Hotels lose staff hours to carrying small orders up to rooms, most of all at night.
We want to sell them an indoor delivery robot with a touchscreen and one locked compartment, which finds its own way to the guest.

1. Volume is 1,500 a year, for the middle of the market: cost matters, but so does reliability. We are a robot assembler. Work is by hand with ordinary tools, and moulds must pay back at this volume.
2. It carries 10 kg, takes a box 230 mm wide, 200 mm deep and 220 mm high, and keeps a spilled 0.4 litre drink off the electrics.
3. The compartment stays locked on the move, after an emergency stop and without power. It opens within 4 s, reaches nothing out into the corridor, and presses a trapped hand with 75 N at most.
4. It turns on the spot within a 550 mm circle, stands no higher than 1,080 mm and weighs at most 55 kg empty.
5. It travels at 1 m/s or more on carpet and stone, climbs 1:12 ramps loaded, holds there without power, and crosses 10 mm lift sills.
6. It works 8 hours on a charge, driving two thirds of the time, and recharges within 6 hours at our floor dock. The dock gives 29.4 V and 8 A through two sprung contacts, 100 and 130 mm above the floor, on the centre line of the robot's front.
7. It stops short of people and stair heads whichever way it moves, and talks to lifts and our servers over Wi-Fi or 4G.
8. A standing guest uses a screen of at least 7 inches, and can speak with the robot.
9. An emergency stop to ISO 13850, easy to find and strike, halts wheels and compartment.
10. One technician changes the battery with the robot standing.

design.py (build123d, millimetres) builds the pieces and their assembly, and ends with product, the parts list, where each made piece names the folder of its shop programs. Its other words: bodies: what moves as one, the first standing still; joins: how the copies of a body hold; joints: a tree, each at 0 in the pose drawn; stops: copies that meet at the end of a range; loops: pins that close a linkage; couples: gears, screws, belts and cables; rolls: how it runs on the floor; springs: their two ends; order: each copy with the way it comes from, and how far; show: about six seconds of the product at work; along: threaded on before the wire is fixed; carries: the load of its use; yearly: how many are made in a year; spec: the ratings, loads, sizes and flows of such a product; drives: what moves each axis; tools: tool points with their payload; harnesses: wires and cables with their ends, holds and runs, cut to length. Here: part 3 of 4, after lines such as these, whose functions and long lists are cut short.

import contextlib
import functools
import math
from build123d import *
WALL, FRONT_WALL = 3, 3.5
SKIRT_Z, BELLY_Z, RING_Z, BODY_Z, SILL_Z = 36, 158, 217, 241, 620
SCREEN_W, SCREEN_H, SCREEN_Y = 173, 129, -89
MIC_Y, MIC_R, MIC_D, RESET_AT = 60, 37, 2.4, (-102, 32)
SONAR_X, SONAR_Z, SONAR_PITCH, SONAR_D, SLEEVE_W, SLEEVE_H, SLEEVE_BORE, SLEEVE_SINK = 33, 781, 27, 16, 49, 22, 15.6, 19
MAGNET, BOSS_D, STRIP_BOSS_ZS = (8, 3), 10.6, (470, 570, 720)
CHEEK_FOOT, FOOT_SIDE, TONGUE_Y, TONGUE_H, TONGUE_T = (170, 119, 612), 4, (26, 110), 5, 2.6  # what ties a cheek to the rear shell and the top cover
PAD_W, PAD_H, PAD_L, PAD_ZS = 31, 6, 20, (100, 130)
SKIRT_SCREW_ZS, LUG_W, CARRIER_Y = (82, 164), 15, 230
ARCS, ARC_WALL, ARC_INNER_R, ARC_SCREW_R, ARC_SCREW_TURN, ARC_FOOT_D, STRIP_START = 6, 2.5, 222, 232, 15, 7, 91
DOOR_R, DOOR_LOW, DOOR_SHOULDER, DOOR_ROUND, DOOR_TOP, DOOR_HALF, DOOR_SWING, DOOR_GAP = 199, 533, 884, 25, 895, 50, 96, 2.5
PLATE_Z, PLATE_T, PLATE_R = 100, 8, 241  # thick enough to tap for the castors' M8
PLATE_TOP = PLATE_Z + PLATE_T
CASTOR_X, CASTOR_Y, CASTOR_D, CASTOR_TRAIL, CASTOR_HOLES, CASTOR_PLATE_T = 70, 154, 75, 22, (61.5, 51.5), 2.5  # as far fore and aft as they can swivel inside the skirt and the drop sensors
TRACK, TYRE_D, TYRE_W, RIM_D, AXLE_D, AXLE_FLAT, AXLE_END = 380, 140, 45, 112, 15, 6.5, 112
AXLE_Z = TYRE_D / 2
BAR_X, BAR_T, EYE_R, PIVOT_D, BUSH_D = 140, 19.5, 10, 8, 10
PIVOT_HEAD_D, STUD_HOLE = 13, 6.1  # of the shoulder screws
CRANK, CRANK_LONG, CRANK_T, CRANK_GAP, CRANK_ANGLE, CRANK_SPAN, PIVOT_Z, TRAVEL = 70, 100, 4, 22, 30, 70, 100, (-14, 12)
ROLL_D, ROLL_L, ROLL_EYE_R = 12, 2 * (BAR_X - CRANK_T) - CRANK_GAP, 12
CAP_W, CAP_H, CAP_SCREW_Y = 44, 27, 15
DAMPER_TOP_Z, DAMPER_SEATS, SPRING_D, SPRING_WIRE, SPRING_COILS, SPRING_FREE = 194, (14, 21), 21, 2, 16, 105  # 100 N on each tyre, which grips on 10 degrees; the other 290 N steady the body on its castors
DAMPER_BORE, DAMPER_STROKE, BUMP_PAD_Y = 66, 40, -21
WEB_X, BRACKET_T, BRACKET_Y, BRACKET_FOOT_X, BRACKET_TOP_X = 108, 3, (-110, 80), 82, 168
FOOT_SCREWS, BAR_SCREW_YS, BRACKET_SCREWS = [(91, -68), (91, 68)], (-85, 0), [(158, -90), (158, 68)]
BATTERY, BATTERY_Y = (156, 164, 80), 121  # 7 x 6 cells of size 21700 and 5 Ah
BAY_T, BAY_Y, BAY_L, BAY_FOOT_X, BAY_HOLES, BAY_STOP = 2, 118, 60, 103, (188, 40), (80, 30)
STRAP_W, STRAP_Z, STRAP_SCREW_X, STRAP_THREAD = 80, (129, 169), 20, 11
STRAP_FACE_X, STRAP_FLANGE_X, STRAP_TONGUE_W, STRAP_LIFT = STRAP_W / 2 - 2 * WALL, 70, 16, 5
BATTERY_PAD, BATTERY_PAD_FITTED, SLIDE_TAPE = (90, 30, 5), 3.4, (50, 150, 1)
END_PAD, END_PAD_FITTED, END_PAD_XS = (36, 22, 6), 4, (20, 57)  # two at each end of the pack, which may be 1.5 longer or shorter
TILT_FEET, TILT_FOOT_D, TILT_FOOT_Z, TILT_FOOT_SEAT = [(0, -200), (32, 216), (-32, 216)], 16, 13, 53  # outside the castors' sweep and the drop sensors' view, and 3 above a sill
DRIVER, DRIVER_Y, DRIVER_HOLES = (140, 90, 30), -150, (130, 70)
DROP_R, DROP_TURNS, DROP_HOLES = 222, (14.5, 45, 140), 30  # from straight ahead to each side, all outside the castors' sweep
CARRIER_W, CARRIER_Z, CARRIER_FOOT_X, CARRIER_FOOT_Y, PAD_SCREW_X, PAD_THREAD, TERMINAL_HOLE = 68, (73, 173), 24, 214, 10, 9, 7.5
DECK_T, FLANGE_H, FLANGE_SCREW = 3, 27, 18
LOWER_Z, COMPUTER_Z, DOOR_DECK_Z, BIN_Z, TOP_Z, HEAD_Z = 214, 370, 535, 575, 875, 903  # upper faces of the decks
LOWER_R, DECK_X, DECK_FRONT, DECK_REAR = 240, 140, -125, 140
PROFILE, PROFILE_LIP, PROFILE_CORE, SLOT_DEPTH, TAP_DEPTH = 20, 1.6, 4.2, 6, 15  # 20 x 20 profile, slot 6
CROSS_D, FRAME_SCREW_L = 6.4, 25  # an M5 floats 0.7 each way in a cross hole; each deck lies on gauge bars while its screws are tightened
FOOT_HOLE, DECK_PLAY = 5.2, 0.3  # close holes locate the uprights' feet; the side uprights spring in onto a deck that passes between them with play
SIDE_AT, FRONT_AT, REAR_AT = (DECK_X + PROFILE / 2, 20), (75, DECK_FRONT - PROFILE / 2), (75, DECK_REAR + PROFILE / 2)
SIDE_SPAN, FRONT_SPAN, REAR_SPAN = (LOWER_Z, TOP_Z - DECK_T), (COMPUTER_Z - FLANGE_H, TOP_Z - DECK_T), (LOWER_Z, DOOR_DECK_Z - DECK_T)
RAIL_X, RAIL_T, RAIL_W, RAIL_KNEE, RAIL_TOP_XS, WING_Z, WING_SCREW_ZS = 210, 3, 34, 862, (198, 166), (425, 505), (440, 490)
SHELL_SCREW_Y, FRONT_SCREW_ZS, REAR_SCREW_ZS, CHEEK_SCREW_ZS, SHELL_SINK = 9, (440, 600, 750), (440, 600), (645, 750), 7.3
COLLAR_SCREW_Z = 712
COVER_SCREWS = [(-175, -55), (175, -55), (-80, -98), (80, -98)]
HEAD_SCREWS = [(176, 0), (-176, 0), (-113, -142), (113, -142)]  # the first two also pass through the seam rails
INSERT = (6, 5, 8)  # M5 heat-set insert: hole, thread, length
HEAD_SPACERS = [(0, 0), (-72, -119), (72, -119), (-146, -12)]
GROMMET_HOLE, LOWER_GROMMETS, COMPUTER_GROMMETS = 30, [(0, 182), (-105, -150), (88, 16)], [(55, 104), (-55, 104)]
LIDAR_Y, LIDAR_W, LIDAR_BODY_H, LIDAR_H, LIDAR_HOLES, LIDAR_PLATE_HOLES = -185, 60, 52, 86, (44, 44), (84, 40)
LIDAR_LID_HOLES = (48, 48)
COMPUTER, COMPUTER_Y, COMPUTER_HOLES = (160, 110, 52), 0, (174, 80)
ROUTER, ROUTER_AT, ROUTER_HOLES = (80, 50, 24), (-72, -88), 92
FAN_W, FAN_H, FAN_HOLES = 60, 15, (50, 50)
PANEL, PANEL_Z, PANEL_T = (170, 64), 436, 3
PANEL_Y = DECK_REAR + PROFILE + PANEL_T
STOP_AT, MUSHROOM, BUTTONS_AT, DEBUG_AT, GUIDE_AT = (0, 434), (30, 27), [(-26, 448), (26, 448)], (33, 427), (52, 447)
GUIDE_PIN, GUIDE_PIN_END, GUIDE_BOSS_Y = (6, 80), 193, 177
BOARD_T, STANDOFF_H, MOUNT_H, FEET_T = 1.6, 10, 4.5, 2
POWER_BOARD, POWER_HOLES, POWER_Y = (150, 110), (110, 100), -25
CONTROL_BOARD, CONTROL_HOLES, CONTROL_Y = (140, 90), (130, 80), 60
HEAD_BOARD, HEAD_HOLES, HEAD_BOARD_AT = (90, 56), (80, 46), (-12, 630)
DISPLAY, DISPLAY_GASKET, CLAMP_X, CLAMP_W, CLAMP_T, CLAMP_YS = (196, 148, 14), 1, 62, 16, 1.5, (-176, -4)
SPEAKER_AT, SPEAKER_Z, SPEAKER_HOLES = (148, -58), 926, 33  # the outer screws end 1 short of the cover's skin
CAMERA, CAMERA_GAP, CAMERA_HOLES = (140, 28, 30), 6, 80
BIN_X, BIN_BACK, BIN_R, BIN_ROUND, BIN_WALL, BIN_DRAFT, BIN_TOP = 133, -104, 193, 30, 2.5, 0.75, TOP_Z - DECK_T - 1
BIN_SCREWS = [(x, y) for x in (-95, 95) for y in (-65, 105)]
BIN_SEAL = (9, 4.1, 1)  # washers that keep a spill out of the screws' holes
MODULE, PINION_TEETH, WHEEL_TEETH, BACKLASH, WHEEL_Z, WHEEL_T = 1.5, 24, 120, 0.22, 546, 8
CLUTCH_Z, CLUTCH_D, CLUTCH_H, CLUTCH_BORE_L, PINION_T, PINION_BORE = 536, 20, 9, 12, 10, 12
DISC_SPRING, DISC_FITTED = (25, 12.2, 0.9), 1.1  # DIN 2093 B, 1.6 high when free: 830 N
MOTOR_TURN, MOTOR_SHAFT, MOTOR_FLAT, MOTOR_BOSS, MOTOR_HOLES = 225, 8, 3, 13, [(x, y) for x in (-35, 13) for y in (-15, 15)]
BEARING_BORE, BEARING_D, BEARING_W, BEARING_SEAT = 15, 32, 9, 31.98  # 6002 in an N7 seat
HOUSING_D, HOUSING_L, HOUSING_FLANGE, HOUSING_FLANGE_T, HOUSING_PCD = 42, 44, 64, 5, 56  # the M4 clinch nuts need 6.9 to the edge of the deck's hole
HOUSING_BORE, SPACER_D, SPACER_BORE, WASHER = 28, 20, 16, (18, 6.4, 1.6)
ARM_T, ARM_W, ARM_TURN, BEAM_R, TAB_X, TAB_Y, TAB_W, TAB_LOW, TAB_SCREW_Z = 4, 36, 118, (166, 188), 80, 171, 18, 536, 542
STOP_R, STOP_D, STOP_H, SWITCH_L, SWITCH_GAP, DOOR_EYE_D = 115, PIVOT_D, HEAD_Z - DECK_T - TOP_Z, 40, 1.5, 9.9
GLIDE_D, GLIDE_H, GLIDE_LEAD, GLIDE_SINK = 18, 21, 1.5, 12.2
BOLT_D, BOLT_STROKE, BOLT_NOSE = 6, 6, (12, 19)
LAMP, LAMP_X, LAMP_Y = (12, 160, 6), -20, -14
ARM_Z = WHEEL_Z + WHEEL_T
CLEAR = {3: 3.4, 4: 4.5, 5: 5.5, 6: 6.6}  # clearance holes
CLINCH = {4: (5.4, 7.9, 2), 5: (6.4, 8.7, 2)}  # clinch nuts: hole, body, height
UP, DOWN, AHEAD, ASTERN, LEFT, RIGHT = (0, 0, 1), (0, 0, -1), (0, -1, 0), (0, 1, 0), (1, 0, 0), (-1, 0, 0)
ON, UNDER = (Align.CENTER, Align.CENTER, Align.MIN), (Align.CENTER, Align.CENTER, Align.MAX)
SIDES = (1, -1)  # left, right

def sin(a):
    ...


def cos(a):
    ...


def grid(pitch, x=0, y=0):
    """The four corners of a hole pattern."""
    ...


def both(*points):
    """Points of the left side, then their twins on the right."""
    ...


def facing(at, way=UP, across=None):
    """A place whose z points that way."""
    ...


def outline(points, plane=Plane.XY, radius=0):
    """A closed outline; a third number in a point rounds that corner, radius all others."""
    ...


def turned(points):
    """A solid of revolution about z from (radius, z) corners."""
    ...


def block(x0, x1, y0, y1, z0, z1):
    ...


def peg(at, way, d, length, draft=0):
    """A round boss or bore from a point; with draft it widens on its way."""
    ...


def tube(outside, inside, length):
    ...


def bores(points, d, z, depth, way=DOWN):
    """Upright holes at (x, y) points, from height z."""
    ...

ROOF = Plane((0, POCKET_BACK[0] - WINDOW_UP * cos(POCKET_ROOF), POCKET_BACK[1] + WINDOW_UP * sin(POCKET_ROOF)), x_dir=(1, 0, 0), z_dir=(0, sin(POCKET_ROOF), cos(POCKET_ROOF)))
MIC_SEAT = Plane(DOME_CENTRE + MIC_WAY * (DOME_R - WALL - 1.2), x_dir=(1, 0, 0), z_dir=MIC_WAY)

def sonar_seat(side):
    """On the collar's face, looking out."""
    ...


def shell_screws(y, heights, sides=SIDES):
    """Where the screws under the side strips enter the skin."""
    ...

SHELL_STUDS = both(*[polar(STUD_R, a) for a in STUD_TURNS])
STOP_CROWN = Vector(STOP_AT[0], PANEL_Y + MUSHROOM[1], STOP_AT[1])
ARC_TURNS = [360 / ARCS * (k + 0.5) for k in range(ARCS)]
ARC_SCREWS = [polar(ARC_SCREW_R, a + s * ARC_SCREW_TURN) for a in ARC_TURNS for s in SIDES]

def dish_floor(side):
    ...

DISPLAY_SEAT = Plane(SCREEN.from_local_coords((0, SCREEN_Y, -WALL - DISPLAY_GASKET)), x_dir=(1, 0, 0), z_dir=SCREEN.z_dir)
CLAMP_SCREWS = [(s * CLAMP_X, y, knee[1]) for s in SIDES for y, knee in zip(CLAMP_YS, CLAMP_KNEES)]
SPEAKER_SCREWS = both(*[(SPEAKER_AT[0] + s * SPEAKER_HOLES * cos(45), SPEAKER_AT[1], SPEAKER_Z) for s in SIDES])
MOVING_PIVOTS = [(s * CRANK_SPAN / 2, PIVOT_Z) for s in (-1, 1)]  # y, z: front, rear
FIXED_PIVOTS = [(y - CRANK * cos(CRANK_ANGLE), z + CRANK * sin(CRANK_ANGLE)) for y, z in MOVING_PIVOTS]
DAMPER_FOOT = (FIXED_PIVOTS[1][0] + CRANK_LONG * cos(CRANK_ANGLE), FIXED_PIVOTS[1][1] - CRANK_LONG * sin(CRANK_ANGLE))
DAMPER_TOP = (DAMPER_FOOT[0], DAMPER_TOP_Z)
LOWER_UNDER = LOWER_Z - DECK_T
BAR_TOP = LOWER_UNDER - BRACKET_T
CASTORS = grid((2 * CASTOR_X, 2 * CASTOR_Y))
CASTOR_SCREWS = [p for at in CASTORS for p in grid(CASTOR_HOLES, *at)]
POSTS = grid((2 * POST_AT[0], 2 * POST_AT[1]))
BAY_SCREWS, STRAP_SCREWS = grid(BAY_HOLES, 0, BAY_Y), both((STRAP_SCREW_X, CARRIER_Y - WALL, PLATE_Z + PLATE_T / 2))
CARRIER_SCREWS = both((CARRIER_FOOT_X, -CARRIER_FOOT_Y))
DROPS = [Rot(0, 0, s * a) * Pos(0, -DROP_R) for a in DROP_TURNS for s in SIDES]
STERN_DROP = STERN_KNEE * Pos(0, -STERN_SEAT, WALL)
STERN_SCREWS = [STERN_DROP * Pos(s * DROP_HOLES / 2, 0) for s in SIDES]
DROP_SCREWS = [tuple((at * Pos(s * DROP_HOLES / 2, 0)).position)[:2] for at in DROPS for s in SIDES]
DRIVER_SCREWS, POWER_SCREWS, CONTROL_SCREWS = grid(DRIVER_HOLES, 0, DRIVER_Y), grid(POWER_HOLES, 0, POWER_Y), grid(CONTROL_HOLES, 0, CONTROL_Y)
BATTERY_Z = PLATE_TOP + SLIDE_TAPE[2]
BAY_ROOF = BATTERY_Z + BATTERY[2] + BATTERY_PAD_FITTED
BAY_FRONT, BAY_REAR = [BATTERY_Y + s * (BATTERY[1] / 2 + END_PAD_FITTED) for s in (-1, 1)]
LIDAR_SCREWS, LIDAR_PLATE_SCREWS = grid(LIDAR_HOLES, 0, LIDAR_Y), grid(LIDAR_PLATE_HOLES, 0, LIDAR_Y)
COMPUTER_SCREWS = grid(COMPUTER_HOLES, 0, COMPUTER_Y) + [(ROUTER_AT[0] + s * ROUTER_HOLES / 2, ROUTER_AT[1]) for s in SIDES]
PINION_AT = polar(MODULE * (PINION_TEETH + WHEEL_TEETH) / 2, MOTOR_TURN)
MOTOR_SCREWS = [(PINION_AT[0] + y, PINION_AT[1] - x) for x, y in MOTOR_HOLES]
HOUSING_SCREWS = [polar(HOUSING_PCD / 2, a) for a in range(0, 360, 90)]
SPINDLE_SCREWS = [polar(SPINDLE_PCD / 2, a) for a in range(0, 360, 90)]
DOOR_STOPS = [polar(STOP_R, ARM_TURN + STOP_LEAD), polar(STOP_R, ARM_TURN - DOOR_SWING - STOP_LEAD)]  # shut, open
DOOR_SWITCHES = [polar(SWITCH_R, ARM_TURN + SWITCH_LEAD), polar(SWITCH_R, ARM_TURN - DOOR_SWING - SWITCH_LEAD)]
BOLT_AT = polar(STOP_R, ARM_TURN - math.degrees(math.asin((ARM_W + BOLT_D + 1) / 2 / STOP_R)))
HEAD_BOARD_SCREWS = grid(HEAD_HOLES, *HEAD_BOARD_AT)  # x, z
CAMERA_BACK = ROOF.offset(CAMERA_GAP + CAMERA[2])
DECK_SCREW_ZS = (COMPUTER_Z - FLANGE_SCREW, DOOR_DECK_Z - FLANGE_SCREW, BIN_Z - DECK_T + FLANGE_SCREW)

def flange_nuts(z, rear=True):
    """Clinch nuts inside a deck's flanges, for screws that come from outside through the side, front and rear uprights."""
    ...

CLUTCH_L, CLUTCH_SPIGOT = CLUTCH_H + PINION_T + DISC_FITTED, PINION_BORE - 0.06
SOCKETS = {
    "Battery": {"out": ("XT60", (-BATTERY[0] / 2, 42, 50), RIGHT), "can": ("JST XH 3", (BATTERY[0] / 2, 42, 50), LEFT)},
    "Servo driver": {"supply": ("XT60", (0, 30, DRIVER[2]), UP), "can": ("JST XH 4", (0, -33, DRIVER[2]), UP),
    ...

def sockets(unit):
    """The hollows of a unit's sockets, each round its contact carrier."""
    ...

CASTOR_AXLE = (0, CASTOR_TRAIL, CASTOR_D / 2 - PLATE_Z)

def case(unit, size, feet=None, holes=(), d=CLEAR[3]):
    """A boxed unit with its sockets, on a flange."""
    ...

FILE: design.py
def make_slide_tape():
    """The pack slides in on two of these, which also cover the castors' screws."""
    with BuildPart() as tape:
        Box(*SLIDE_TAPE, align=ON)
    return tape.part


def make_servo_driver():
    return case("Servo driver", (DRIVER[0] - 22, *DRIVER[1:]), DRIVER[:2], grid(DRIVER_HOLES), CLEAR[4])


def make_drop_sensor():
    with BuildPart() as sensor:
        add(case("Drop sensor", (22, 18, 16), (DROP_HOLES + 8, 18), both((DROP_HOLES / 2, 0))))
        add(bores(both((4.5, 0)), 8, 0, 3))
    return sensor.part


def make_computer():
    with BuildPart() as computer:
        add(case("Computer", COMPUTER, (COMPUTER_HOLES[0] + 12, COMPUTER_HOLES[1] + 16), grid(COMPUTER_HOLES)))
        with Locations((0, 0, COMPUTER[2])), GridLocations(10, 0, 15, 1):  # cooling fins
            Box(4, COMPUTER[1], 8, align=UNDER, mode=Mode.SUBTRACT)
        add(bores(grid(FAN_HOLES), 3, COMPUTER[2], 7), mode=Mode.SUBTRACT)
    return computer.part


def make_router():
    with BuildPart() as router:
        add(case("Router", ROUTER, (ROUTER_HOLES + 10, 14), both((ROUTER_HOLES / 2, 0))))
        with Locations(*both((25, 0, ROUTER[2]))):  # aerials
            add(turned([(0, 0), (5, 0), (5, 18), (3.5, 70, 3), (0, 70)]))
    return router.part


def make_fan_frame():
    with BuildPart() as frame:
        with BuildSketch():
            RectangleRounded(FAN_W, FAN_W, 4)
            Circle(FAN_W / 2 - 1.5, mode=Mode.SUBTRACT)
            with GridLocations(*FAN_HOLES, 2, 2):
                Circle(CLEAR[3] / 2, mode=Mode.SUBTRACT)
        extrude(amount=FAN_H)
        with PolarLocations(0, 2, angular_range=180):
            Box(FAN_W - 2, 3, 2, align=ON)
        add(turned([(0, 0), (14, 0), (14, 2), (3, 2), (3, 6), (11, 6), (11, 11), (0, 11)]))
    return frame.part


def make_fan_rotor():
    with BuildPart() as rotor:
        add(turned([(3.05, 3), (14, 3), (14, 14), (0, 14), (0, 11.05), (11.2, 11.05), (11.2, 5.95), (3.05, 5.95)]))
        with Locations((0, 0, 8.5)), PolarLocations(19.5, 7):
            Box(15, 13, 1, rotation=(40, 0, 0))
    return rotor.part


def make_lidar():
    with BuildPart() as lidar:
        add(case("Lidar", (LIDAR_W, LIDAR_W, LIDAR_BODY_H)))
        add(bores(grid(LIDAR_HOLES), 3, 0, 7, UP) + bores(grid(LIDAR_LID_HOLES), 5.5, LIDAR_BODY_H, 2.2), mode=Mode.SUBTRACT)
        with Locations((0, 0, LIDAR_BODY_H - 2.2)), GridLocations(*LIDAR_LID_HOLES, 2, 2):  # the sunk heads of its case screws
            add(socket_head([(0, 0), (2.2, 0), (2.2, 2, 0.5), (0, 2)], 2, 2, 1.2))
    return lidar.part


def make_lidar_hood():
    return turned([(0, LIDAR_BODY_H), (28, LIDAR_BODY_H), (28, LIDAR_BODY_H + 3), (24, LIDAR_BODY_H + 4), (28, LIDAR_H, 3), (0, LIDAR_H)])


def make_depth_camera():
    """z = 0 is its back."""
    with BuildPart() as camera:
        Box(*CAMERA, align=UNDER)
        fillet(camera.edges().filter_by(Axis.Z), 8)
        add(bores([(-40, 0), (14, 0), (40, 0)], 12, -CAMERA[2], 2, UP) + bores(both((CAMERA_HOLES / 2, 0)), 3, 0, 7), mode=Mode.SUBTRACT)
    return camera.part


def make_sonar():
    with BuildPart() as sonar:
        add([block(-23, 23, -10, 10, -14.6, -13), block(-6.5, 6.5, -3.5, 3.5, -21, -14.6)])
        with GridLocations(SONAR_PITCH, 0, 2, 1):
            add(turned([(0, -13), (SONAR_D / 2, -13), (SONAR_D / 2, -0.5), (6.5, -0.5), (6, -2), (0, -2)]))
        add(sockets("Sonar"), mode=Mode.SUBTRACT)
    return sonar.part


def make_touch_panel():
    with BuildPart() as panel:
        Box(*DISPLAY, align=UNDER)
        fillet(panel.edges().filter_by(Axis.Z), 3)
        with Locations(SOCKETS["Touch panel"]["lan"][1]):  # the network socket stands out of its back
            Box(16, 13, 4, align=ON)
        add([make_touch_glass(), *sockets("Touch panel")], mode=Mode.SUBTRACT)
    return panel.part


def make_touch_glass():
    with BuildPart() as glass:
        Box(SCREEN_W - 5, SCREEN_H - 5, 0.7, align=UNDER)
    return glass.part


def make_microphone_array():
    with BuildPart() as array:
        Cylinder(MIC_R + 6, 3, align=UNDER)
        add(block(-6.5, 6.5, -42, -34, -9.5, -3))
        add(sockets("Microphone array"), mode=Mode.SUBTRACT)
    return array.part


def make_speaker():
    with BuildPart() as speaker:
        with BuildSketch():
            RectangleRounded(40, 40, 3.5, rotation=45)
            with PolarLocations(SPEAKER_HOLES * cos(45), 4):
                Circle(1.6, mode=Mode.SUBTRACT)
        extrude(amount=-1)
        add(turned([(0, -1), (18, -1), (16, -9), (15, -9), (15, -18), (0, -18)]))
        add(turned([(0, 0), (16, 0), (5, -5), (0, -3.5)]), mode=Mode.SUBTRACT)
        add(block(-5, 5, -20, -14, -10, -9))  # solder tags
    return speaker.part


def make_speaker_foam():
    """A flat ring that only guides the sound, drawn as squeezed under the sloping cover."""
    floor = dish_floor(1).offset(-WALL)
    high = (floor.origin - Vector(*SPEAKER_AT, SPEAKER_Z)).dot(floor.z_dir) / floor.z_dir.Z
    with BuildPart() as ring:
        add(tube(38, 33, 20))
        split(bisect_by=Plane((0, 0, high), z_dir=(0, math.hypot(floor.z_dir.X, floor.z_dir.Y), floor.z_dir.Z)), keep=Keep.BOTTOM)
    return ring.part


def make_led_strip():
    with BuildPart() as strip:
        revolve(outline([(ARC_INNER_R + 0.15, RING_Z + 8), (ARC_INNER_R + 2, RING_Z + 8), (ARC_INNER_R + 2, RING_Z + 18), (ARC_INNER_R + 0.05, RING_Z + 18)], Plane.XZ), Axis.Z, 358)
    return strip.part


def make_bin_lamp():
    with BuildPart() as lamp:
        Box(*LAMP, align=UNDER)
        fillet(lamp.edges().filter_by(Axis.Y).group_by(Axis.Z)[0], 3)
    return lamp.part


def make_door_motor():
    """Worm gearbox, motor and encoder; the shaft stands on the origin."""
    with BuildPart() as motor:
        with Locations((-11, 0, 0)):
            Box(58, 40, 33, align=UNDER)
        fillet(motor.edges().filter_by(Axis.Z), 3)
        add([peg((0, 0, 0), UP, MOTOR_BOSS, 2.5), peg((-40, 0, -16.5), RIGHT, 31.5, 52), peg((-92, 0, -16.5), RIGHT, 28, 12)])
        add(turned([(0, 3), (4.03, 3), (4.03, -9.95), (14, -9.95), (14, -22.05), (4.03, -22.05), (4.03, -33), (0, -33)]), mode=Mode.SUBTRACT)
        add(bores(MOTOR_HOLES, 4, 0, 6) + sockets("Door motor"), mode=Mode.SUBTRACT)
    return motor.part


def make_motor_shaft():
    r = MOTOR_SHAFT / 2
    with BuildPart() as shaft:
        add(turned([(0, 15), (r - 0.5, 15), (r, 14.5), (r, -10), (13, -10), (13, -22), (r, -22), (r, -32), (0, -32)]))
        add(block(MOTOR_FLAT, 5, -5, 5, 3, 15), mode=Mode.SUBTRACT)
    return shaft.part


def make_door_switch():
    return turned([(0, 0), (3.4, 0), (4, -0.6), (4, -SWITCH_L + 4), (2.5, -SWITCH_L), (0, -SWITCH_L)])


def make_bolt_solenoid():
    """Its spring throws the pin, so the door stays locked when the stop is hit or the power fails. The coil draws the pin down only while the carrier's arm passes."""
    r, nose, bore = BOLT_NOSE[0] / 2, BOLT_NOSE[1], BOLT_D / 2 + 0.03
    return turned([(0, -30), (10, -30), (10, 0), (r, 0), (r, nose), (bore, nose), (bore, -6), (4.5, -6), (4.5, -20 - BOLT_STROKE), (0, -20 - BOLT_STROKE)])


def make_bolt_pin():
    r, tip = BOLT_D / 2, ARM_Z + ARM_T - DOOR_DECK_Z + DECK_T
    return turned([(0, -20), (4.4, -20), (4.4, -6), (r, -6), (r, tip - 0.5), (r - 0.5, tip), (0, tip)])


def make_stop_button():
    with BuildPart() as body:
        add(turned([(0, 0), (6.7, 0), (6.7, 5), (10, 5), (10, 0), (8, 0), (8, -9.5), (7.5, -9.5), (7.5, -28), (0, -28)]))
        with Locations((0, 0, -28)), GridLocations(8, 8, 2, 2):
            Box(2.8, 0.5, 6, align=UNDER)
    return body.part


def make_stop_head():
    r, high = MUSHROOM[0] / 2, MUSHROOM[1]
    return turned([(0, 4), (6.65, 4), (6.65, 13), (r, 13, 1.5), (r, high, 7), (0, high)])


def make_push_button():
    with BuildPart() as body:
        add(turned([(0, -3), (4.5, -3), (4.5, 1.5), (6.5, 1.5), (7, 0), (6, 0), (6, -12), (5, -12), (5, -18), (0, -18)]))
        with Locations(*both((2.5, 0, -18))):
            Box(0.5, 2, 5, align=UNDER)
    return body.part


def make_button_cap():
    return turned([(0, -1.5), (4.45, -1.5), (4.45, 1.8, 0.5), (0, 1.8)])


def make_debug_socket():
    with BuildPart() as socket:
        add(turned([(0, 1.5), (6.5, 1.5), (7, 0), (6, 0), (6, -12), (4, -18), (0, -18)]))
        with BuildSketch(Plane.XY.offset(1.5)):
            SlotOverall(8.4, 2.6)  # USB-C
        extrude(amount=-6.5, mode=Mode.SUBTRACT)
    return socket.part


def make_tie_mount():
    """The bundle lies along x."""
    with BuildPart() as mount:
        Box(19, 19, 1.5, align=ON)
        Box(9, 8, MOUNT_H, align=ON)
        add(block(-2.5, 2.5, -5, 5, 1.5, 3.2), mode=Mode.SUBTRACT)
    return mount.part


def make_grommet():
    r = GROMMET_HOLE / 2
    return turned([(r - 3, 2, 1), (r + 3, 2, 1), (r + 3, 0), (r, 0), (r, -DECK_T), (r + 1.2, -DECK_T), (r - 0.5, -DECK_T - 3), (r - 3, -DECK_T - 3, 1)])


# ---- Standard parts ----


def socket_head(profile, across_flats, top, depth):
    with BuildPart() as screw:
        add(turned(profile))
        with BuildSketch(Plane.XY.offset(top)):
            RegularPolygon(across_flats / 2, 6, major_radius=False)
        extrude(amount=-depth, mode=Mode.SUBTRACT)
    return screw.part


def shank(d, length):
    return [(0, -length), (0.38 * d, -length), (d / 2, 0.12 * d - length)]


@functools.cache
def cap_screw(d, length):
    head, key = {3: (5.5, 2.5), 4: (7, 3), 5: (8.5, 4), 6: (10, 5), 8: (13, 6)}[d]
    return socket_head([*shank(d, length), (d / 2, 0), (head / 2, 0), (head / 2, 0.9 * d), (0.45 * head, d), (0, d)], key, d, 0.55 * d)


@functools.cache
def button_screw(d, length):
    head, high, key = {4: (7.6, 2.2, 2.5), 5: (9.5, 2.75, 3)}[d]
    return socket_head([*shank(d, length), (d / 2, 0), (head / 2, 0), (head / 2, 0.15 * high), (0.45 * head, 0.4 * high), (0.2 * head, high), (0, high)], key, high, 0.6 * high)


@functools.cache
def sunk_screw(d, length):
    return socket_head([*shank(d, length), (d / 2, -0.62 * d), (1.12 * d, 0), (0, 0)], {3: 2, 5: 3}[d], 0, 0.43 * d)


@functools.cache
def tapping_screw(d, length):
    with BuildPart() as screw:
        add(turned([(0, -length), (0.1 * d, -length), (d / 2, 0.8 * d - length), (d / 2, 0), (0.95 * d, 0), (0.95 * d, 0.48 * d), (0.62 * d, 0.83 * d), (0, 0.83 * d)]))
        with Locations((0, 0, 0.83 * d)), PolarLocations(0, 2, angular_range=180):
            Box(d, 0.22 * d, 0.45 * d, align=UNDER, mode=Mode.SUBTRACT)
    return screw.part


def make_frame_screw():
    """Its flange spans the profile's slot."""
    return socket_head([*shank(5, FRAME_SCREW_L), (2.5, 0), (5.9, 0), (5.9, 1), (4.4, 1), (2, 2.75), (0, 2.75)], 3, 2.75, 1.7)


def make_set_screw():
    return socket_head([*shank(4, 6), (2, 0), (0, 0)], 2, 0, 2)


def make_guide_pin():
    with BuildPart() as pin:
        Cylinder(GUIDE_PIN[0] / 2, GUIDE_PIN[1], align=ON)
        chamfer(pin.edges().filter_by(GeomType.CIRCLE), 0.5)
    return pin.part


def make_shoulder_screw():
    long = CRANK_GAP + 2 * CRANK_T
    return socket_head([*shank(6, 11), (3, -2.6), (2.3, -2.6), (2.3, 0), (3.8, 0), (PIVOT_D / 2 - 0.01, 0.2), (PIVOT_D / 2 - 0.01, long), (PIVOT_HEAD_D / 2, long), (PIVOT_HEAD_D / 2, long + 5), (PIVOT_HEAD_D / 2 - 0.5, long + 5.5), (0, long + 5.5)], 4, long + 5.5, 3.3)


@functools.cache
def nut(d, across_flats, high, flange=0):
    with BuildPart() as body:
        with BuildSketch():
            RegularPolygon(across_flats / 2, 6, major_radius=False)
        extrude(amount=high)
        if flange:
            Cylinder(flange / 2, 1.1, align=ON)
        add(peg((0, 0, 0), UP, d, high), mode=Mode.SUBTRACT)
    return body.part


@functools.cache
def clinch_nut(d):
    hole, body, high = CLINCH[d]
    return turned([(d / 2, -0.9), (hole / 2, -0.9), (hole / 2, 0), (body / 2, 0), (body / 2, high), (d / 2, high)])


def make_insert():
    hole, d, length = INSERT
    return turned([(d / 2, 0), (hole / 2, 0), (hole / 2, -length), (d / 2, -length)])


def make_disc_spring():
    """Drawn as squeezed."""
    outside, inside, t = DISC_SPRING
    return turned([(inside / 2, DISC_FITTED - t), (outside / 2, 0), (outside / 2, t), (inside / 2, DISC_FITTED)])


def make_standoff():
    with BuildPart() as standoff:
        with BuildSketch():
            RegularPolygon(2.75, 6, major_radius=False)
        extrude(amount=STANDOFF_H)
        Cylinder(1.5, 6, align=UNDER)
        add(peg((0, 0, STANDOFF_H), DOWN, 3, 6), mode=Mode.SUBTRACT)
    return standoff.part


@functools.cache
def flanged_bush(length):
    return turned([(4.03, 1), (7.5, 1), (7.5, 0), (BUSH_D / 2, 0), (BUSH_D / 2, 1.6 - length), (4.6, 1 - length), (4.03, 1 - length)])


def make_inner_ring():
    r = BEARING_BORE / 2
    return turned([(r + 0.3, 0), (10.2, 0), (10.2, BEARING_W), (r + 0.3, BEARING_W), (r, BEARING_W - 0.3), (r, 0.3)])


def make_outer_ring():
    r = BEARING_D / 2
    return turned([(10.3, 0), (r - 0.3, 0), (r, 0.3), (r, BEARING_W - 0.3), (r - 0.3, BEARING_W), (10.3, BEARING_W)])


# ================================ Assembly plan ================================
# Each call places copies, and notes their body, their join and their step in the order.
# The screws of castors, tilt feet, suspension, battery bay and door drive are set in thread locker, which is no join here

PLACES, BODIES, JOINS, BENCHES = {}, {"frame": []}, [], [[]]
HOME, HALF_TURN = Location(), Rot(0, 0, 180)
CRANK_WAY = (0, cos(CRANK_ANGLE), -sin(CRANK_ANGLE))
HANDS = list(zip(SIDES, ("left", "right")))
MOUNTS = {  # cable tie mounts: what each is stuck to, and where
    **{f"{side} web": (f"{side.title()} bracket-1", facing((s * WEB_X, -76, 160), (-s, 0, 0))) for s, side in HANDS},
    "battery lead": ("Right bracket-1", facing((-WEB_X, 66, 165), LEFT)),
    **{f"driver {where}": ("Servo driver-1", facing((23, DRIVER_Y + y, PLATE_TOP + DRIVER[2]), UP, ASTERN)) for where, y in (("rear", 35), ("front", -25))},
    **{name: ("Lower deck-1", facing((x, y, LOWER_Z), UP, ASTERN)) for name, x, y in (("deck right rear", -105, -45), ("deck right front", -105, -105), ("lidar supply", -14, -55), ("lidar data", 14, -55), ("light ring", 38, 165), ("rear signals", 0, 136), ("signal link", 100, 48))},
    **{f"under {where} {side}": ("Lower deck-1", facing((s * x, y, LOWER_UNDER), DOWN)) for s, side in HANDS for where, x, y in (("front", 62, -150), ("rear", 110, 182))},
    "corner sensor": ("Lower deck-1", facing((-108, -182, LOWER_UNDER), DOWN)),
    "stern sensor": ("Lower deck-1", facing((-18, 214, LOWER_UNDER), DOWN)),
    "router": ("Computer deck-1", facing((-110, 25, COMPUTER_Z), UP, ASTERN)),
    **{name: ("Computer deck-1", facing((-57, y, COMPUTER_Z - DECK_T), DOWN, ASTERN)) for name, y in (("trunk rear", 14), ("trunk front", -66))},
    **{name: ("Door deck-1", facing((x, y, DOOR_DECK_Z - DECK_T), DOWN)) for name, x, y in (("switch lead right", -4, 124), ("switch lead left", 48, 76))},
    **{name: ("Head plate-1", facing((x, -86, HEAD_Z))) for name, x in (("left speaker", 88), ("speaker lead", 0), ("right speaker", -88))},
}


def place(piece, places, body=None, to=None, by="press"):
    known = PLACES.setdefault(piece, [])
    names = [f"{piece}-{len(known) + k + 1}" for k in range(len(places))]
    known += places
    if body:
        BODIES.setdefault(body, []).extend(names)
    if to:
        JOINS.extend([name, to, by] for name in names)
    return names


def step(names, way=UP, travel=40, **more):
    motion = more or {"from": [round(v, 4) + 0 for v in way], "travel": travel}
    BENCHES[-1].append({"put": names, **(motion if any("put" in done for done in BENCHES[-1]) else {})})


def fit(piece, places=HOME, way=None, travel=40, **held):
    """Puts copies in, each along its own z unless a way is given; gives the first one's name."""
    places = places if isinstance(places, list) else [places]
    names, ways = place(piece, places, **held), [way or tuple(round(v, 4) for v in at.z_axis.direction) for at in places]
    for each in dict.fromkeys(ways):
        step([name for name, own in zip(names, ways) if own == each], each, travel)
    return names[0]


def fit_unit(parts, way, travel=40):
    """The parts of one bought unit, each (piece, place, body), go in together."""
    names = [place(piece, [at], body)[0] for piece, at, body in parts]
    step(names, way, travel)
    return names


@contextlib.contextmanager
def aside(name, way=UP, travel=200, **more):
    """A sub-assembly, built on a bench of its own."""
    BENCHES.append([])
    yield
    steps = BENCHES.pop()
    BENCHES[-1].append({"group": name, "steps": steps})
    step(["@" + name], way, travel, **more)


def on(points, z, way=UP):
    return [facing((p[0], p[1], z), way) for p in points]


def frame_screws(nuts):
    """Through the uprights, into these clinch nuts."""
    fit("Frame screw", [at * Rot(180, 0, 0) * Pos(0, 0, DECK_T + PROFILE + DECK_PLAY * abs(at.z_axis.direction.X)) for at in nuts], travel=30)


def board_on_standoffs(piece, holes, middle):
    fit("Standoff", holes, travel=20)
    fit(piece, middle * Pos(0, 0, STANDOFF_H))
    fit("Screw M3x6", [at * Pos(0, 0, STANDOFF_H + BOARD_T) for at in holes])


def suspension(s, side):
    """One sprung wheel: a parallelogram of cranks between the two bars, on its end of the roll bar."""
    out, inward = (s, 0, 0), (-s, 0, 0)
    flat = facing((s * BAR_X, 0, 0), LEFT)
    hub, foot = facing((s * TRACK / 2, 0, AXLE_Z), out, UP), Pos(s * BAR_X, *DAMPER_FOOT)
    bushes = lambda pivots: [facing((s * BAR_X + k * BAR_T / 2, y, z), (k, 0, 0)) for y, z in pivots for k in SIDES]
    cranks = lambda pivot, sides: [facing((s * BAR_X + k * CRANK_GAP / 2, *pivot), (k, 0, 0), CRANK_WAY) for k in sides]

    def pivot_screws(body, with_nut, without=()):
        for piece, way, pivots in (("Shoulder screw", out, [*without, *with_nut]), ("Lock nut", inward, with_nut)):
            fit(piece, [facing((s * ROLL_L / 2, y, z), way) for y, z in pivots], travel=45, body=body)

    with aside(f"{side} suspension", out, 60):
        bar = fit("Fixed bar", flat)
        fit("Pivot bush", bushes([*FIXED_PIVOTS, DAMPER_TOP]), to=bar)
        fit("Bump pad", Pos(s * BAR_X, BUMP_PAD_Y, FIXED_PIVOTS[0][1] - EYE_R), DOWN, to=bar, by="glue")
        with aside(f"{side} wheel", DOWN, 100):
            bar = fit("Moving bar", flat, body=f"{side} bar")
            fit("Pivot bush", bushes(MOVING_PIVOTS), body=f"{side} bar", to=bar)
        with aside(f"{side} damper", ASTERN, 60):
            fit_unit([("Damper body", Pos(s * BAR_X, *DAMPER_TOP), f"{side} damper"), ("Damper rod", foot, f"{side} rod")], UP)
            fit("Spring", foot * Pos(0, 0, DAMPER_SEATS[0]), DOWN, 90, body=f"{side} damper")
            fit("Damper eye", foot, DOWN, body=f"{side} rod")
        fit("Long crank", cranks(FIXED_PIVOTS[1], SIDES), body=f"{side} rear crank")
        pivot_screws(f"{side} rear crank", [FIXED_PIVOTS[1], MOVING_PIVOTS[1], DAMPER_FOOT])
        pivot_screws(f"{side} damper", [DAMPER_TOP])
    fit("Short crank", cranks(FIXED_PIVOTS[0], [s]), body="front cranks")
    pivot_screws("front cranks", MOVING_PIVOTS[:1], FIXED_PIVOTS[:1])
    fit_unit([("Hub stator", hub, f"{side} bar"), ("Hub rotor", hub, f"{side} wheel"), ("Tyre", hub, f"{side} wheel")], DOWN, 80)
    fit("Axle cap", Pos(0, 0, AXLE_Z) * flat, DOWN, body=f"{side} bar")
    fit("Screw M6x40", on([(s * BAR_X, k * CAP_SCREW_Y) for k in SIDES], AXLE_Z + AXLE_FLAT - 0.5 - CAP_H, DOWN), body=f"{side} bar")
    with aside(f"{side} bracket", ASTERN, 200):
        bracket = fit(f"{side.title()} bracket")
        fit("Clinch nut M5", on([(s * x, y) for x, y in BRACKET_SCREWS], BAR_TOP, DOWN), to=bracket)
        tie_mounts(bracket)
    fit("Screw M6x16", on([(s * BAR_X, y) for y in BAR_SCREW_YS], LOWER_UNDER))


def tie_mounts(host):
    fit("Tie mount", [at for copy, at in MOUNTS.values() if copy == host], travel=20, to=host, by="glue")


# ---- The base ----
CASTOR_NAMES = [f"{side} {end} castor" for _, side in HANDS for end in ("rear", "front")]
plate = fit("Base plate")
for name, at in zip(CASTOR_NAMES, on(CASTORS, PLATE_Z)):
    fit_unit([("Castor plate", at, None), ("Castor fork", at, name), ("Castor wheel", at * facing(CASTOR_AXLE, LEFT), f"{name} wheel")], DOWN)
fit("Screw M8x10", on(CASTOR_SCREWS, PLATE_Z - CASTOR_PLATE_T, DOWN), travel=100)
fit("Tilt foot", on(TILT_FEET, PLATE_Z, DOWN))
fit("Screw M6x60", on(TILT_FEET, PLATE_Z - TILT_FOOT_SEAT, DOWN), travel=100)
with aside("running gear", UP, 130):
    bar = fit("Roll bar", facing((-ROLL_L / 2, *FIXED_PIVOTS[0]), LEFT), body="front cranks")
    fit("Roll crank", [facing((s * ROLL_L / 2, *FIXED_PIVOTS[0]), (s, 0, 0), CRANK_WAY) for s in SIDES], body="front cranks", to=bar, by="weld")  # MIG, 3 mm fillet all round; the jig's shoulder screws hold each crank on the bar's end
    for s, side in HANDS:
        suspension(s, side)
fit("Screw M6x10", on(both(*FOOT_SCREWS), PLATE_TOP + BRACKET_T), travel=110)
fit("Slide tape", on(both(((BATTERY[0] - SLIDE_TAPE[0]) / 2, BATTERY_Y)), PLATE_TOP), to=plate, by="glue")
with aside("battery bay", UP, 110):
    bay = fit("Battery bay")
    fit("Battery pad", Pos(0, BAY_Y, BAY_ROOF), DOWN, 110, to=bay, by="glue")
    fit("End pad", [facing(at, ASTERN) for at in both((END_PAD_XS[0], BAY_FRONT, BAY_ROOF - BAY_STOP[1] + END_PAD[1] / 2))], travel=20, to=bay, by="glue")
fit("Button screw M5x8", on(BAY_SCREWS, PLATE_TOP + BAY_T))
tie_mounts(fit("Servo driver", Pos(0, DRIVER_Y, PLATE_TOP)))
fit("Screw M4x8", on(DRIVER_SCREWS, PLATE_TOP + FEET_T))
board_on_standoffs("Power board", on(POWER_SCREWS, PLATE_TOP), Pos(0, POWER_Y, PLATE_TOP))
fit("Drop sensor", [Pos(0, 0, PLATE_TOP) * at for at in DROPS])
fit("Screw M3x6", on(DROP_SCREWS, PLATE_TOP + FEET_T))
with aside("pad carrier", AHEAD, 40):
    fit("Skirt carrier")
    fit("Charging pad", [facing((0, -CARRIER_Y, z), AHEAD) for z in PAD_ZS])
    fit("Screw M3x10", [facing((s * PAD_SCREW_X, WALL - CARRIER_Y, z), ASTERN) for z in PAD_ZS for s in SIDES])
    for piece, rise in (("Standoff", 0), ("Spring washer", STANDOFF_H), ("Terminal screw", STANDOFF_H + 1)):  # brass on brass, clear of the plastic
        fit(piece, [facing((0, rise - CARRIER_Y, z), ASTERN) for z in PAD_ZS])
fit("Screw M4x8", on(CARRIER_SCREWS, PLATE_TOP + WALL), travel=80)
fit("Post", on(POSTS, PLATE_TOP))
fit("Screw M5x16", on(POSTS, PLATE_Z, DOWN))

with aside("lower deck", UP, 60):
    fit("Lower deck")
    fit("Side upright", on(both(SIDE_AT), LOWER_Z))
    fit("Rear upright", on(both(REAR_AT), LOWER_Z))
    fit("Button screw M5x16", on(both(SIDE_AT, REAR_AT), LOWER_UNDER, DOWN))
    fit("Shoulder screw", on(SHELL_STUDS, LOWER_Z))
    fit("Lock nut", on(SHELL_STUDS, LOWER_UNDER, DOWN))
    with aside("lidar", DOWN, 100):
        at = Pos(0, LIDAR_Y, LOWER_UNDER)
        fit_unit([("Lidar", at, None), ("Lidar hood", at, None)], UP)
        fit("Lidar plate", at * Pos(0, 0, -PANEL_T), DOWN)
        fit("Screw M3x8", on(LIDAR_SCREWS, LOWER_UNDER - PANEL_T, DOWN))
    fit("Screw M3x6", on(LIDAR_PLATE_SCREWS, LOWER_UNDER - PANEL_T, DOWN))
    board_on_standoffs("Control board", on(CONTROL_SCREWS, LOWER_Z), Pos(0, CONTROL_Y, LOWER_Z))
    fit("Grommet", on(LOWER_GROMMETS, LOWER_Z))
    tie_mounts("Lower deck-1")
fit("Screw M5x16", on(POSTS, LOWER_Z))
fit("Screw M5x10", on(both(*BRACKET_SCREWS), LOWER_Z))

# ---- Light ring and base cover ----
arcs = place("Light arc", [Rot(0, 0, a) for a in ARC_TURNS])
step(arcs)
fit("Screw M3x10", on(ARC_SCREWS, RING_Z + ARC_WALL))
strip = fit("LED strip", Rot(0, 0, STRIP_START))
JOINS.extend([strip, arc, "glue"] for arc in arcs)
step(place("Base cover", [HOME]), path=[[0, 0, 58], [0, -260, 0]])
fit("Screw M3x8", on(COVER_SCREWS, LOWER_Z + WALL), travel=70)

# ---- Computer deck and service panel ----
nuts = flange_nuts(DECK_SCREW_ZS[0])
with aside("computer deck", UP, 540):
    fit("Clinch nut M5", nuts, to=fit("Computer deck"))
    fit("Front upright", on(both(FRONT_AT), FRONT_SPAN[0]), AHEAD)
    frame_screws(nuts[2:4])
    fit("Computer", Pos(0, COMPUTER_Y, COMPUTER_Z))
    fit("Router", Pos(*ROUTER_AT, COMPUTER_Z))
    fit("Screw M3x6", on(COMPUTER_SCREWS, COMPUTER_Z + FEET_T), travel=60)
    FAN = Pos(0, COMPUTER_Y, COMPUTER_Z + COMPUTER[2])
    fit_unit([("Fan frame", FAN, None), ("Fan rotor", FAN, "fan")], UP)
    fit("Screw M3x20", [FAN * at for at in on(grid(FAN_HOLES), FAN_H)])
    fit("Grommet", on(COMPUTER_GROMMETS, COMPUTER_Z))
    tie_mounts("Computer deck-1")
frame_screws(nuts[:2] + nuts[4:])

on_panel = lambda p: facing((p[0], PANEL_Y, p[1]), ASTERN)
behind_panel = lambda p: facing((p[0], PANEL_Y - PANEL_T, p[1]), AHEAD)
BUTTON_NAMES = ("power button", "wheel release")
nuts = [on_panel(at) for at in both((REAR_AT[0], PANEL_Z))]

with aside("service panel", ASTERN, 60):
    fit("Clinch nut M5", nuts, to=fit("Service panel"))
    fit_unit([("Stop button", on_panel(STOP_AT), None), ("Stop head", on_panel(STOP_AT), "stop button")], ASTERN)
    fit("Guide sleeve", [on_panel(at) for at in both(GUIDE_AT)], travel=60)
    fit("Panel nut M16", [behind_panel(at) for at in (STOP_AT, *both(GUIDE_AT))], travel=60)
    for name, at, button, cap in zip(BUTTON_NAMES, BUTTONS_AT, ("Power button", "Push button"), ("Power button cap", "Button cap")):
        fit_unit([(button, on_panel(at), None), (cap, on_panel(at), name)], ASTERN)
    fit("Debug socket", on_panel(DEBUG_AT))
    fit("Panel nut M12", [behind_panel(at) for at in (*BUTTONS_AT, DEBUG_AT)])
frame_screws(nuts)

# ---- Door drive ----
nuts = flange_nuts(DECK_SCREW_ZS[1])
fit("Door glide", on(both(REAR_AT), REAR_SPAN[1]))
fit("Glide screw", on(both(REAR_AT), REAR_SPAN[1] + GLIDE_H + (11.2 - GLIDE_SINK) / 2))
with aside("door deck", UP, 400):
    deck, under, flange = fit("Door deck"), DOOR_DECK_Z - DECK_T, DOOR_DECK_Z + HOUSING_FLANGE_T
    fit("Clinch nut M4", on(HOUSING_SCREWS + DOOR_STOPS, under, DOWN), to=deck)
    fit("Clinch nut M5", nuts, to=deck)
    with aside("spindle", UP, 60):
        housing, low = fit("Bearing housing", Pos(0, 0, flange)), flange - HOUSING_L
        bearing = lambda z, way: JOINS.append([fit_unit([("Outer ring", Pos(0, 0, z), None), ("Inner ring", Pos(0, 0, z), "door")], way)[0], housing, "press"])
        bearing(flange - BEARING_W, UP)
        fit("Spindle", Pos(0, 0, WHEEL_Z), travel=60, body="door")
        fit("Bearing spacer", Pos(0, 0, low + BEARING_W), DOWN, body="door")
        bearing(low, DOWN)
        fit("End washer", facing((0, 0, low), DOWN), body="door")
        fit("Screw M6x12", facing((0, 0, low - WASHER[2]), DOWN), body="door")
    fit("Screw M4x12", on(HOUSING_SCREWS, flange))
    shaft = Pos(*PINION_AT, under) * Rot(0, 0, 180 + 180 / PINION_TEETH)  # a gap between two teeth faces the wheel
    fit_unit([("Door motor", facing((*PINION_AT, under), UP, AHEAD), None), ("Motor shaft", shaft, "pinion")], DOWN)
    fit("Button screw M4x8", on(MOTOR_SCREWS, DOOR_DECK_Z))
    hub = shaft * Pos(0, 0, CLUTCH_Z - under)
    with aside("clutch", UP, 40):  # it turns as one body
        for piece, z in (("Clutch hub", 0), ("Pinion", CLUTCH_H), ("Disc spring", CLUTCH_H + PINION_T), ("End washer", CLUTCH_L), ("Screw M6x8", CLUTCH_L + WASHER[2])):
            fit(piece, hub * Pos(0, 0, z), body="pinion")
    fit("Set screw", hub * facing((MOTOR_FLAT + 6, 0, CLUTCH_H / 2), LEFT), body="pinion")
    for at in DOOR_SWITCHES:
        fit("Switch nut", Pos(*at, DOOR_DECK_Z))
        fit("Door switch", Pos(*at, ARM_Z - SWITCH_GAP), DOWN)
    fit("Switch nut", on(DOOR_SWITCHES, under, DOWN))
    fit("Door wheel", Pos(0, 0, WHEEL_Z), body="door")
    fit_unit([("Bolt solenoid", Pos(*BOLT_AT, under), None), ("Bolt pin", Pos(*BOLT_AT, under), "door bolt")], DOWN)
    fit("Panel nut M12", Pos(*BOLT_AT, DOOR_DECK_Z))
    fit("Door carrier", body="door")
    fit("Screw M4x16", on(SPINDLE_SCREWS, ARM_Z + ARM_T), body="door")
    fit("Spacer", on(DOOR_STOPS, DOOR_DECK_Z))
    fit("Screw M4x35", on(DOOR_STOPS, DOOR_DECK_Z + STOP_H))
    tie_mounts("Door deck-1")
frame_screws(nuts)

# ---- Bin, door and head ----
nuts = flange_nuts(DECK_SCREW_ZS[2], False)
with aside("bin deck", UP, 320):
    deck = fit("Bin deck")
    fit("Clinch nut M4", on(BIN_SCREWS, BIN_Z - DECK_T, DOWN), to=deck)
    fit("Clinch nut M5", nuts, to=deck)
    on_flange = lambda p: facing((p[0], DECK_FRONT, p[1]), AHEAD)
    board_on_standoffs("Head board", [on_flange(p) for p in HEAD_BOARD_SCREWS], on_flange(HEAD_BOARD_AT))
frame_screws(nuts)
for s, side in HANDS:
    nuts = [facing((s * SIDE_AT[0], SIDE_AT[1] + PROFILE / 2 + RAIL_T, z), ASTERN) for z in WING_SCREW_ZS]
    with aside(f"{side} rail", ASTERN, 40):
        fit("Clinch nut M5", nuts, to=fit(f"{side.title()} rail"))
    frame_screws(nuts)
tub = fit("Bin", travel=310)
fit("Sealing washer", on(BIN_SCREWS, BIN_Z + BIN_WALL), travel=310)
fit("Button screw M4x10", on(BIN_SCREWS, BIN_Z + BIN_WALL + BIN_SEAL[2]), travel=310)
fit("Spill tray", Pos(0, 0, BIN_Z + BIN_WALL), travel=310, to=tub, by="rests")
with aside("top deck", UP, 40):
    deck = fit("Top deck")
    fit("Clinch nut M4", on(HEAD_SPACERS, TOP_Z - DECK_T, DOWN), to=deck)
    fit("Bin lamp", Pos(LAMP_X, LAMP_Y, TOP_Z - DECK_T), DOWN, to=deck, by="glue")
fit("Button screw M5x16", on(both(SIDE_AT, FRONT_AT), TOP_Z))
with aside("door leaf", ASTERN, 220):
    leaf = fit("Door", body="door")
    fit("Pivot bush", Pos(0, 0, DOOR_TOP), body="door", to=leaf)  # captive under the head plate
fit("Screw M4x8", [facing((s * TAB_X, TAB_Y + WALL, TAB_SCREW_Z), ASTERN) for s in SIDES], body="door")
fit("Spacer", on(HEAD_SPACERS, TOP_Z))
with aside("head plate", UP, 80):
    fit("Head plate")
    fit("Depth camera", CAMERA_BACK.location, tuple(-ROOF.z_dir))
    fit("Screw M3x8", [CAMERA_BACK.location * Pos(s * CAMERA_HOLES / 2, 0, DECK_T) for s in SIDES])
    tie_mounts("Head plate-1")
fit("Screw M4x35", on(HEAD_SPACERS, HEAD_Z))


def shell(piece, path, y, heights, sides=SIDES):
    step(place(piece, [HOME]), path=path)
    fit("Shell screw", [facing(p, (math.copysign(1, p[0]), 0, 0)) * Pos(0, 0, (6.72 - SHELL_SINK) / 2) for p in shell_screws(y, heights, sides)])


for s, side in HANDS:
    shell(f"{side.title()} cheek", [[s * 100, 0, 0]], SHELL_SCREW_Y, CHEEK_SCREW_ZS, [s])
with aside("top cover", UP, 120):
    cover = fit("Top cover")
    fit("Insert", on(HEAD_SCREWS, HEAD_Z, DOWN), to=cover)  # knurled and melted in, not pressed cold
    fit("Display gasket", DISPLAY_SEAT.location, DOWN, 100, to=cover, by="glue")
    fit_unit([("Touch panel", DISPLAY_SEAT.location, None), ("Touch glass", DISPLAY_SEAT.location, None)], DOWN, 100)
    fit("Display clamp", [Pos(s * CLAMP_X, 0, 0) for s in SIDES], DOWN, 100)
    for s in SIDES:
        at, slope = Pos(s * SPEAKER_AT[0], SPEAKER_AT[1], SPEAKER_Z), dish_floor(s).z_dir
        fit("Speaker foam", at * Rot(0, 0, -math.degrees(math.atan2(slope.X, slope.Y))), DOWN, 100, to=cover, by="glue")
        fit("Speaker", at, DOWN, 100)
    fit("Tapping screw 2.9x9.5", [facing((x, y, z - t), DOWN) for spots, t in ((CLAMP_SCREWS, CLAMP_T), (SPEAKER_SCREWS, 1)) for x, y, z in spots], travel=100)
    fit("Microphone array", MIC_SEAT.location, DOWN, 100, to=cover, by="glue")
fit("Screw M5x12", on(HEAD_SCREWS[:2], HEAD_Z - DECK_T - RAIL_T, DOWN))
fit("Screw M5x10", on(HEAD_SCREWS[2:], HEAD_Z - DECK_T, DOWN))

# ---- Collar and shells ----
shell("Rear shell", [[0, 260, 0]], SHELL_SCREW_Y, REAR_SCREW_ZS)
fit("Tapping screw 2.9x9.5", [facing(at, AHEAD) * Pos(0, 0, WALL) for at in both(CHEEK_FOOT)])
with aside("collar", AHEAD, 200):
    collar = fit("Collar")
    fit("Camera window", ROOF.offset(WALL).location, to=collar, by="glue")
    for s in SIDES:
        sleeve = fit("Sonar sleeve", sonar_seat(s).location, ASTERN, to=collar, by="glue")
        fit("Sonar", sonar_seat(s).location, tuple(-sonar_seat(s).z_dir), to=sleeve)
screws = [facing((s * FRONT_AT[0], DECK_FRONT - PROFILE - WALL, COLLAR_SCREW_Z), AHEAD) for s in SIDES]
fit("Button screw M5x30", screws, travel=90)
for s in SIDES:
    step(place("Collar nut", [facing((s * FRONT_AT[0], DECK_FRONT, COLLAR_SCREW_Z), ASTERN)]), path=[[0, 9, 0], [s * 60, 0, 0]])
shell("Front shell", [[0, -100, 0], [0, 0, 18], [0, -160, 0]], -SHELL_SCREW_Y, FRONT_SCREW_ZS)  # lifted over the lidar
for k, (turn, way) in enumerate(((HOME, LEFT), (HALF_TURN, RIGHT))):
    with aside(f"{HANDS[k][1]} strip", way, 40):
        strip = fit("Side strip", turn)
        for z in STRIP_BOSS_ZS:
            JOINS.append([fit("Magnet", turn * facing((RAIL_X + MAGNET[1], 0, z), RIGHT), to=strip, by="glue"), f"{HANDS[k][1].title()} rail-1", "magnet"])
for piece in ("Upper stop label", "Lower stop label"):  # placed by a template that plugs into the hatch's opening
    fit(piece, HOME, ASTERN, to="Rear shell-1", by="glue")
with aside("hatch", ASTERN, 110):
    hatch = fit("Hatch", body="hatch")
    fit("Guide pin", [facing((x, GUIDE_PIN_END, z), AHEAD) for x, z in both(GUIDE_AT)], body="hatch", to=hatch, by="glue")  # in a jig that holds them parallel
    HATCH_MAGNET = fit("Magnet", facing(STOP_CROWN, ASTERN), AHEAD, body="hatch", to=hatch, by="glue")

# ---- Battery and skirt: last on, first off ----
fit("Battery", Pos(0, BATTERY_Y, BATTERY_Z), ASTERN, 220)
with aside("battery strap", turn={"at": [0, CARRIER_Y - WALL / 2, LOWER_Z - DECK_T / 2], "axis": list(LEFT), "angle": 7}, path=[[0, 0, -STRAP_LIFT], [0, 70, 0]]):  # tongues first, then swung in
    strap = fit("Battery strap")
    fit("End pad", [facing(at, AHEAD, UP) for at in both((END_PAD_XS[1], BAY_REAR, sum(STRAP_Z) / 2))], to=strap, by="glue")
    fit("Drop sensor", STERN_DROP)
    fit("Screw M3x6", [at * Pos(0, 0, FEET_T) for at in STERN_SCREWS])
fit("Screw M4x12", [facing(at, ASTERN) * Pos(0, 0, WALL) for at in STRAP_SCREWS])
for turn, way, screw in ((HOME, AHEAD, "Tapping screw 4.2x13"), (HALF_TURN, ASTERN, "Screw M4x8")):
    fit("Skirt half", turn, way, 260)
    fit(screw, [turn * facing((0, -CARRIER_Y - WALL, z), AHEAD) for z in SKIRT_SCREW_ZS])

# ================================ Wiring ================================

POWER_LINK, SIGNAL_LINK = "DOOR24 GND +12V_PC +12V GND VLOGIC", "COIL DRIVE_EN PRECHARGE BRAKE_EN RELEASE POWER_SW DOCK VSENSE DSENSE GND"
BOARD_PINS = {  # the nets on each board's sockets, from pin 1
    "Power board": {"J1": "GND BAT", "J2": "GND DRIVE", "J3": "GND PAD", "J4": POWER_LINK, "J5": SIGNAL_LINK, "J6": "BRAKE GND", "J7": "BRAKE GND"},
    "Control board": {"J1": POWER_LINK, "J2": SIGNAL_LINK, "J3": "CANH CANL GND SERVO_EN +5V GND DROP1 +5V GND DROP2 +5V GND DROP3 +5V GND DROP4",
                      "J4": "+12V GND", "J5": "+5V RING", "J6": "+12V_PC GND CANH CANL +12V GND +12V GND", "J7": "+12V COIL SERVO_ASK SERVO_EN PANEL PRESS PANEL RELEASE",
                      "J8": "MOTOR_A GND ENC_A ENC_B +5V MOTOR_B +12V GND SHUT +12V GND OPEN DOOR24 BOLT", "J9": "+12V GND +5V GND LAMP_EN TRIG_L ECHO_L TRIG_R ECHO_R",
                      "J10": "CANH CANL GND +5V GND DROP5 +5V GND DROP6 +5V GND DROP7"},
    "Head board": {"J1": "+12V GND +5V GND LAMP_EN TRIG_L ECHO_L TRIG_R ECHO_R", "J2": "+12V GND AUDIO_L AUDIO_R GND", "J3": "SPK_LP SPK_LN SPK_RP SPK_RN",
                   "J4": "+5V LAMP", "J5": "+5V TRIG_L ECHO_L GND +5V TRIG_R ECHO_R GND"},
}

COLOURS = {"GND": "black", "+5V": "orange", "+12V": "yellow", "+12V_PC": "yellow", "CANH": "white", "CANL": "blue", **dict.fromkeys(("BAT", "DRIVE", "PAD", "DOOR24", "BRAKE", "PANEL"), "red")}
SIGNAL_COLOURS = ("white", "green", "blue", "violet", "grey", "brown")
SIGNAL = ("AWG26", 0.1)
HARNESSES = []


def xyz(vector):
    return [round(v, 3) + 0 for v in vector]


def spot(copy, at, out):
    piece, k = copy.rsplit("-", 1)
    return PLACES[piece][int(k) - 1] * facing(at, out)


def end(copy, by, at, out, **more):
    """A wire's end on a bought unit, given in the unit's own coordinates."""
    mouth = spot(copy, at, out)
    return {"on": copy, "by": by, "at": xyz(mouth.position), "out": xyz(mouth.z_axis.direction), "row": xyz(mouth.x_axis.direction), **more}


def plug(copy, socket, **more):
    return end(copy, *SOCKETS[copy.rsplit("-", 1)[0]][socket], **more)


def ring(k, out):
    """Under a terminal screw's spring washer, on the end of the brass post; it goes on at the bench."""
    return {**end(f"Terminal screw-{k}", "ring M3", (0, 0, -1), UP), "out": xyz(out), "row": list(ASTERN), "after": f"Terminal screw-{k}"}


def breakout(*at):
    return {"at": list(at), "along": list(UP)}


def header(board, ref, **more):
    return {"board": f"{board} board-1", "ref": ref, **more}


def mount(name, d):
    """A bundle d across, tied to a mount."""
    at = MOUNTS[name][1]
    return {"tie": f"Tie mount-{PLACES['Tie mount'].index(at) + 1}", "at": xyz((at * Pos(0, 0, MOUNT_H + d / 2)).position), "along": xyz(at.x_axis.direction)}


def front_tie(s, z, d):
    """A bundle tied to the inner face of a front upright."""
    return {"tie": f"Front upright-{SIDES.index(s) + 1}", "at": [s * (FRONT_AT[0] - (PROFILE + d) / 2), FRONT_AT[1], z], "along": list(UP)}


def rear_tie(s, z, d, aside=0):
    """A bundle tied to the front face of a rear upright."""
    return {"tie": f"Rear upright-{SIDES.index(s) + 1}", "at": [s * (REAR_AT[0] + aside), DECK_REAR - d / 2, z], "along": list(UP)}


def wire(net, start, finish, size=SIGNAL, k=0):
    return [net, start, finish, f"{size[0]} {COLOURS.get(net, SIGNAL_COLOURS[k % 6])}", size[1]]


def from_socket(board, ref, name, targets, sizes={}):
    """A wire from each pin of a board's socket; targets are (end, count of pins) in turn, sizes are by pin."""
    pins = [f"{target}.{k + 1}" for target, count in targets for k in range(count)]
    return [wire(net, f"{name}.{k}", pin, sizes.get(k, SIGNAL), k) for k, (net, pin) in enumerate(zip(BOARD_PINS[f"{board} board"][ref].split(), pins), 1)]


def harness(name, after, ends, runs, **more):
    HARNESSES.append({"name": name, "after": after, "ends": ends, "runs": runs, **more})


def covered(cover, *via):
    return {"via": list(via), "cover": cover}


def ready_made(kind, d, start, finish, amps=0.1):
    return {"kind": kind, "d": d, "from": start, "to": finish, "amps": amps}


def pair(size, amps, first=1):
    return dict.fromkeys((first, first + 1), (size, amps))
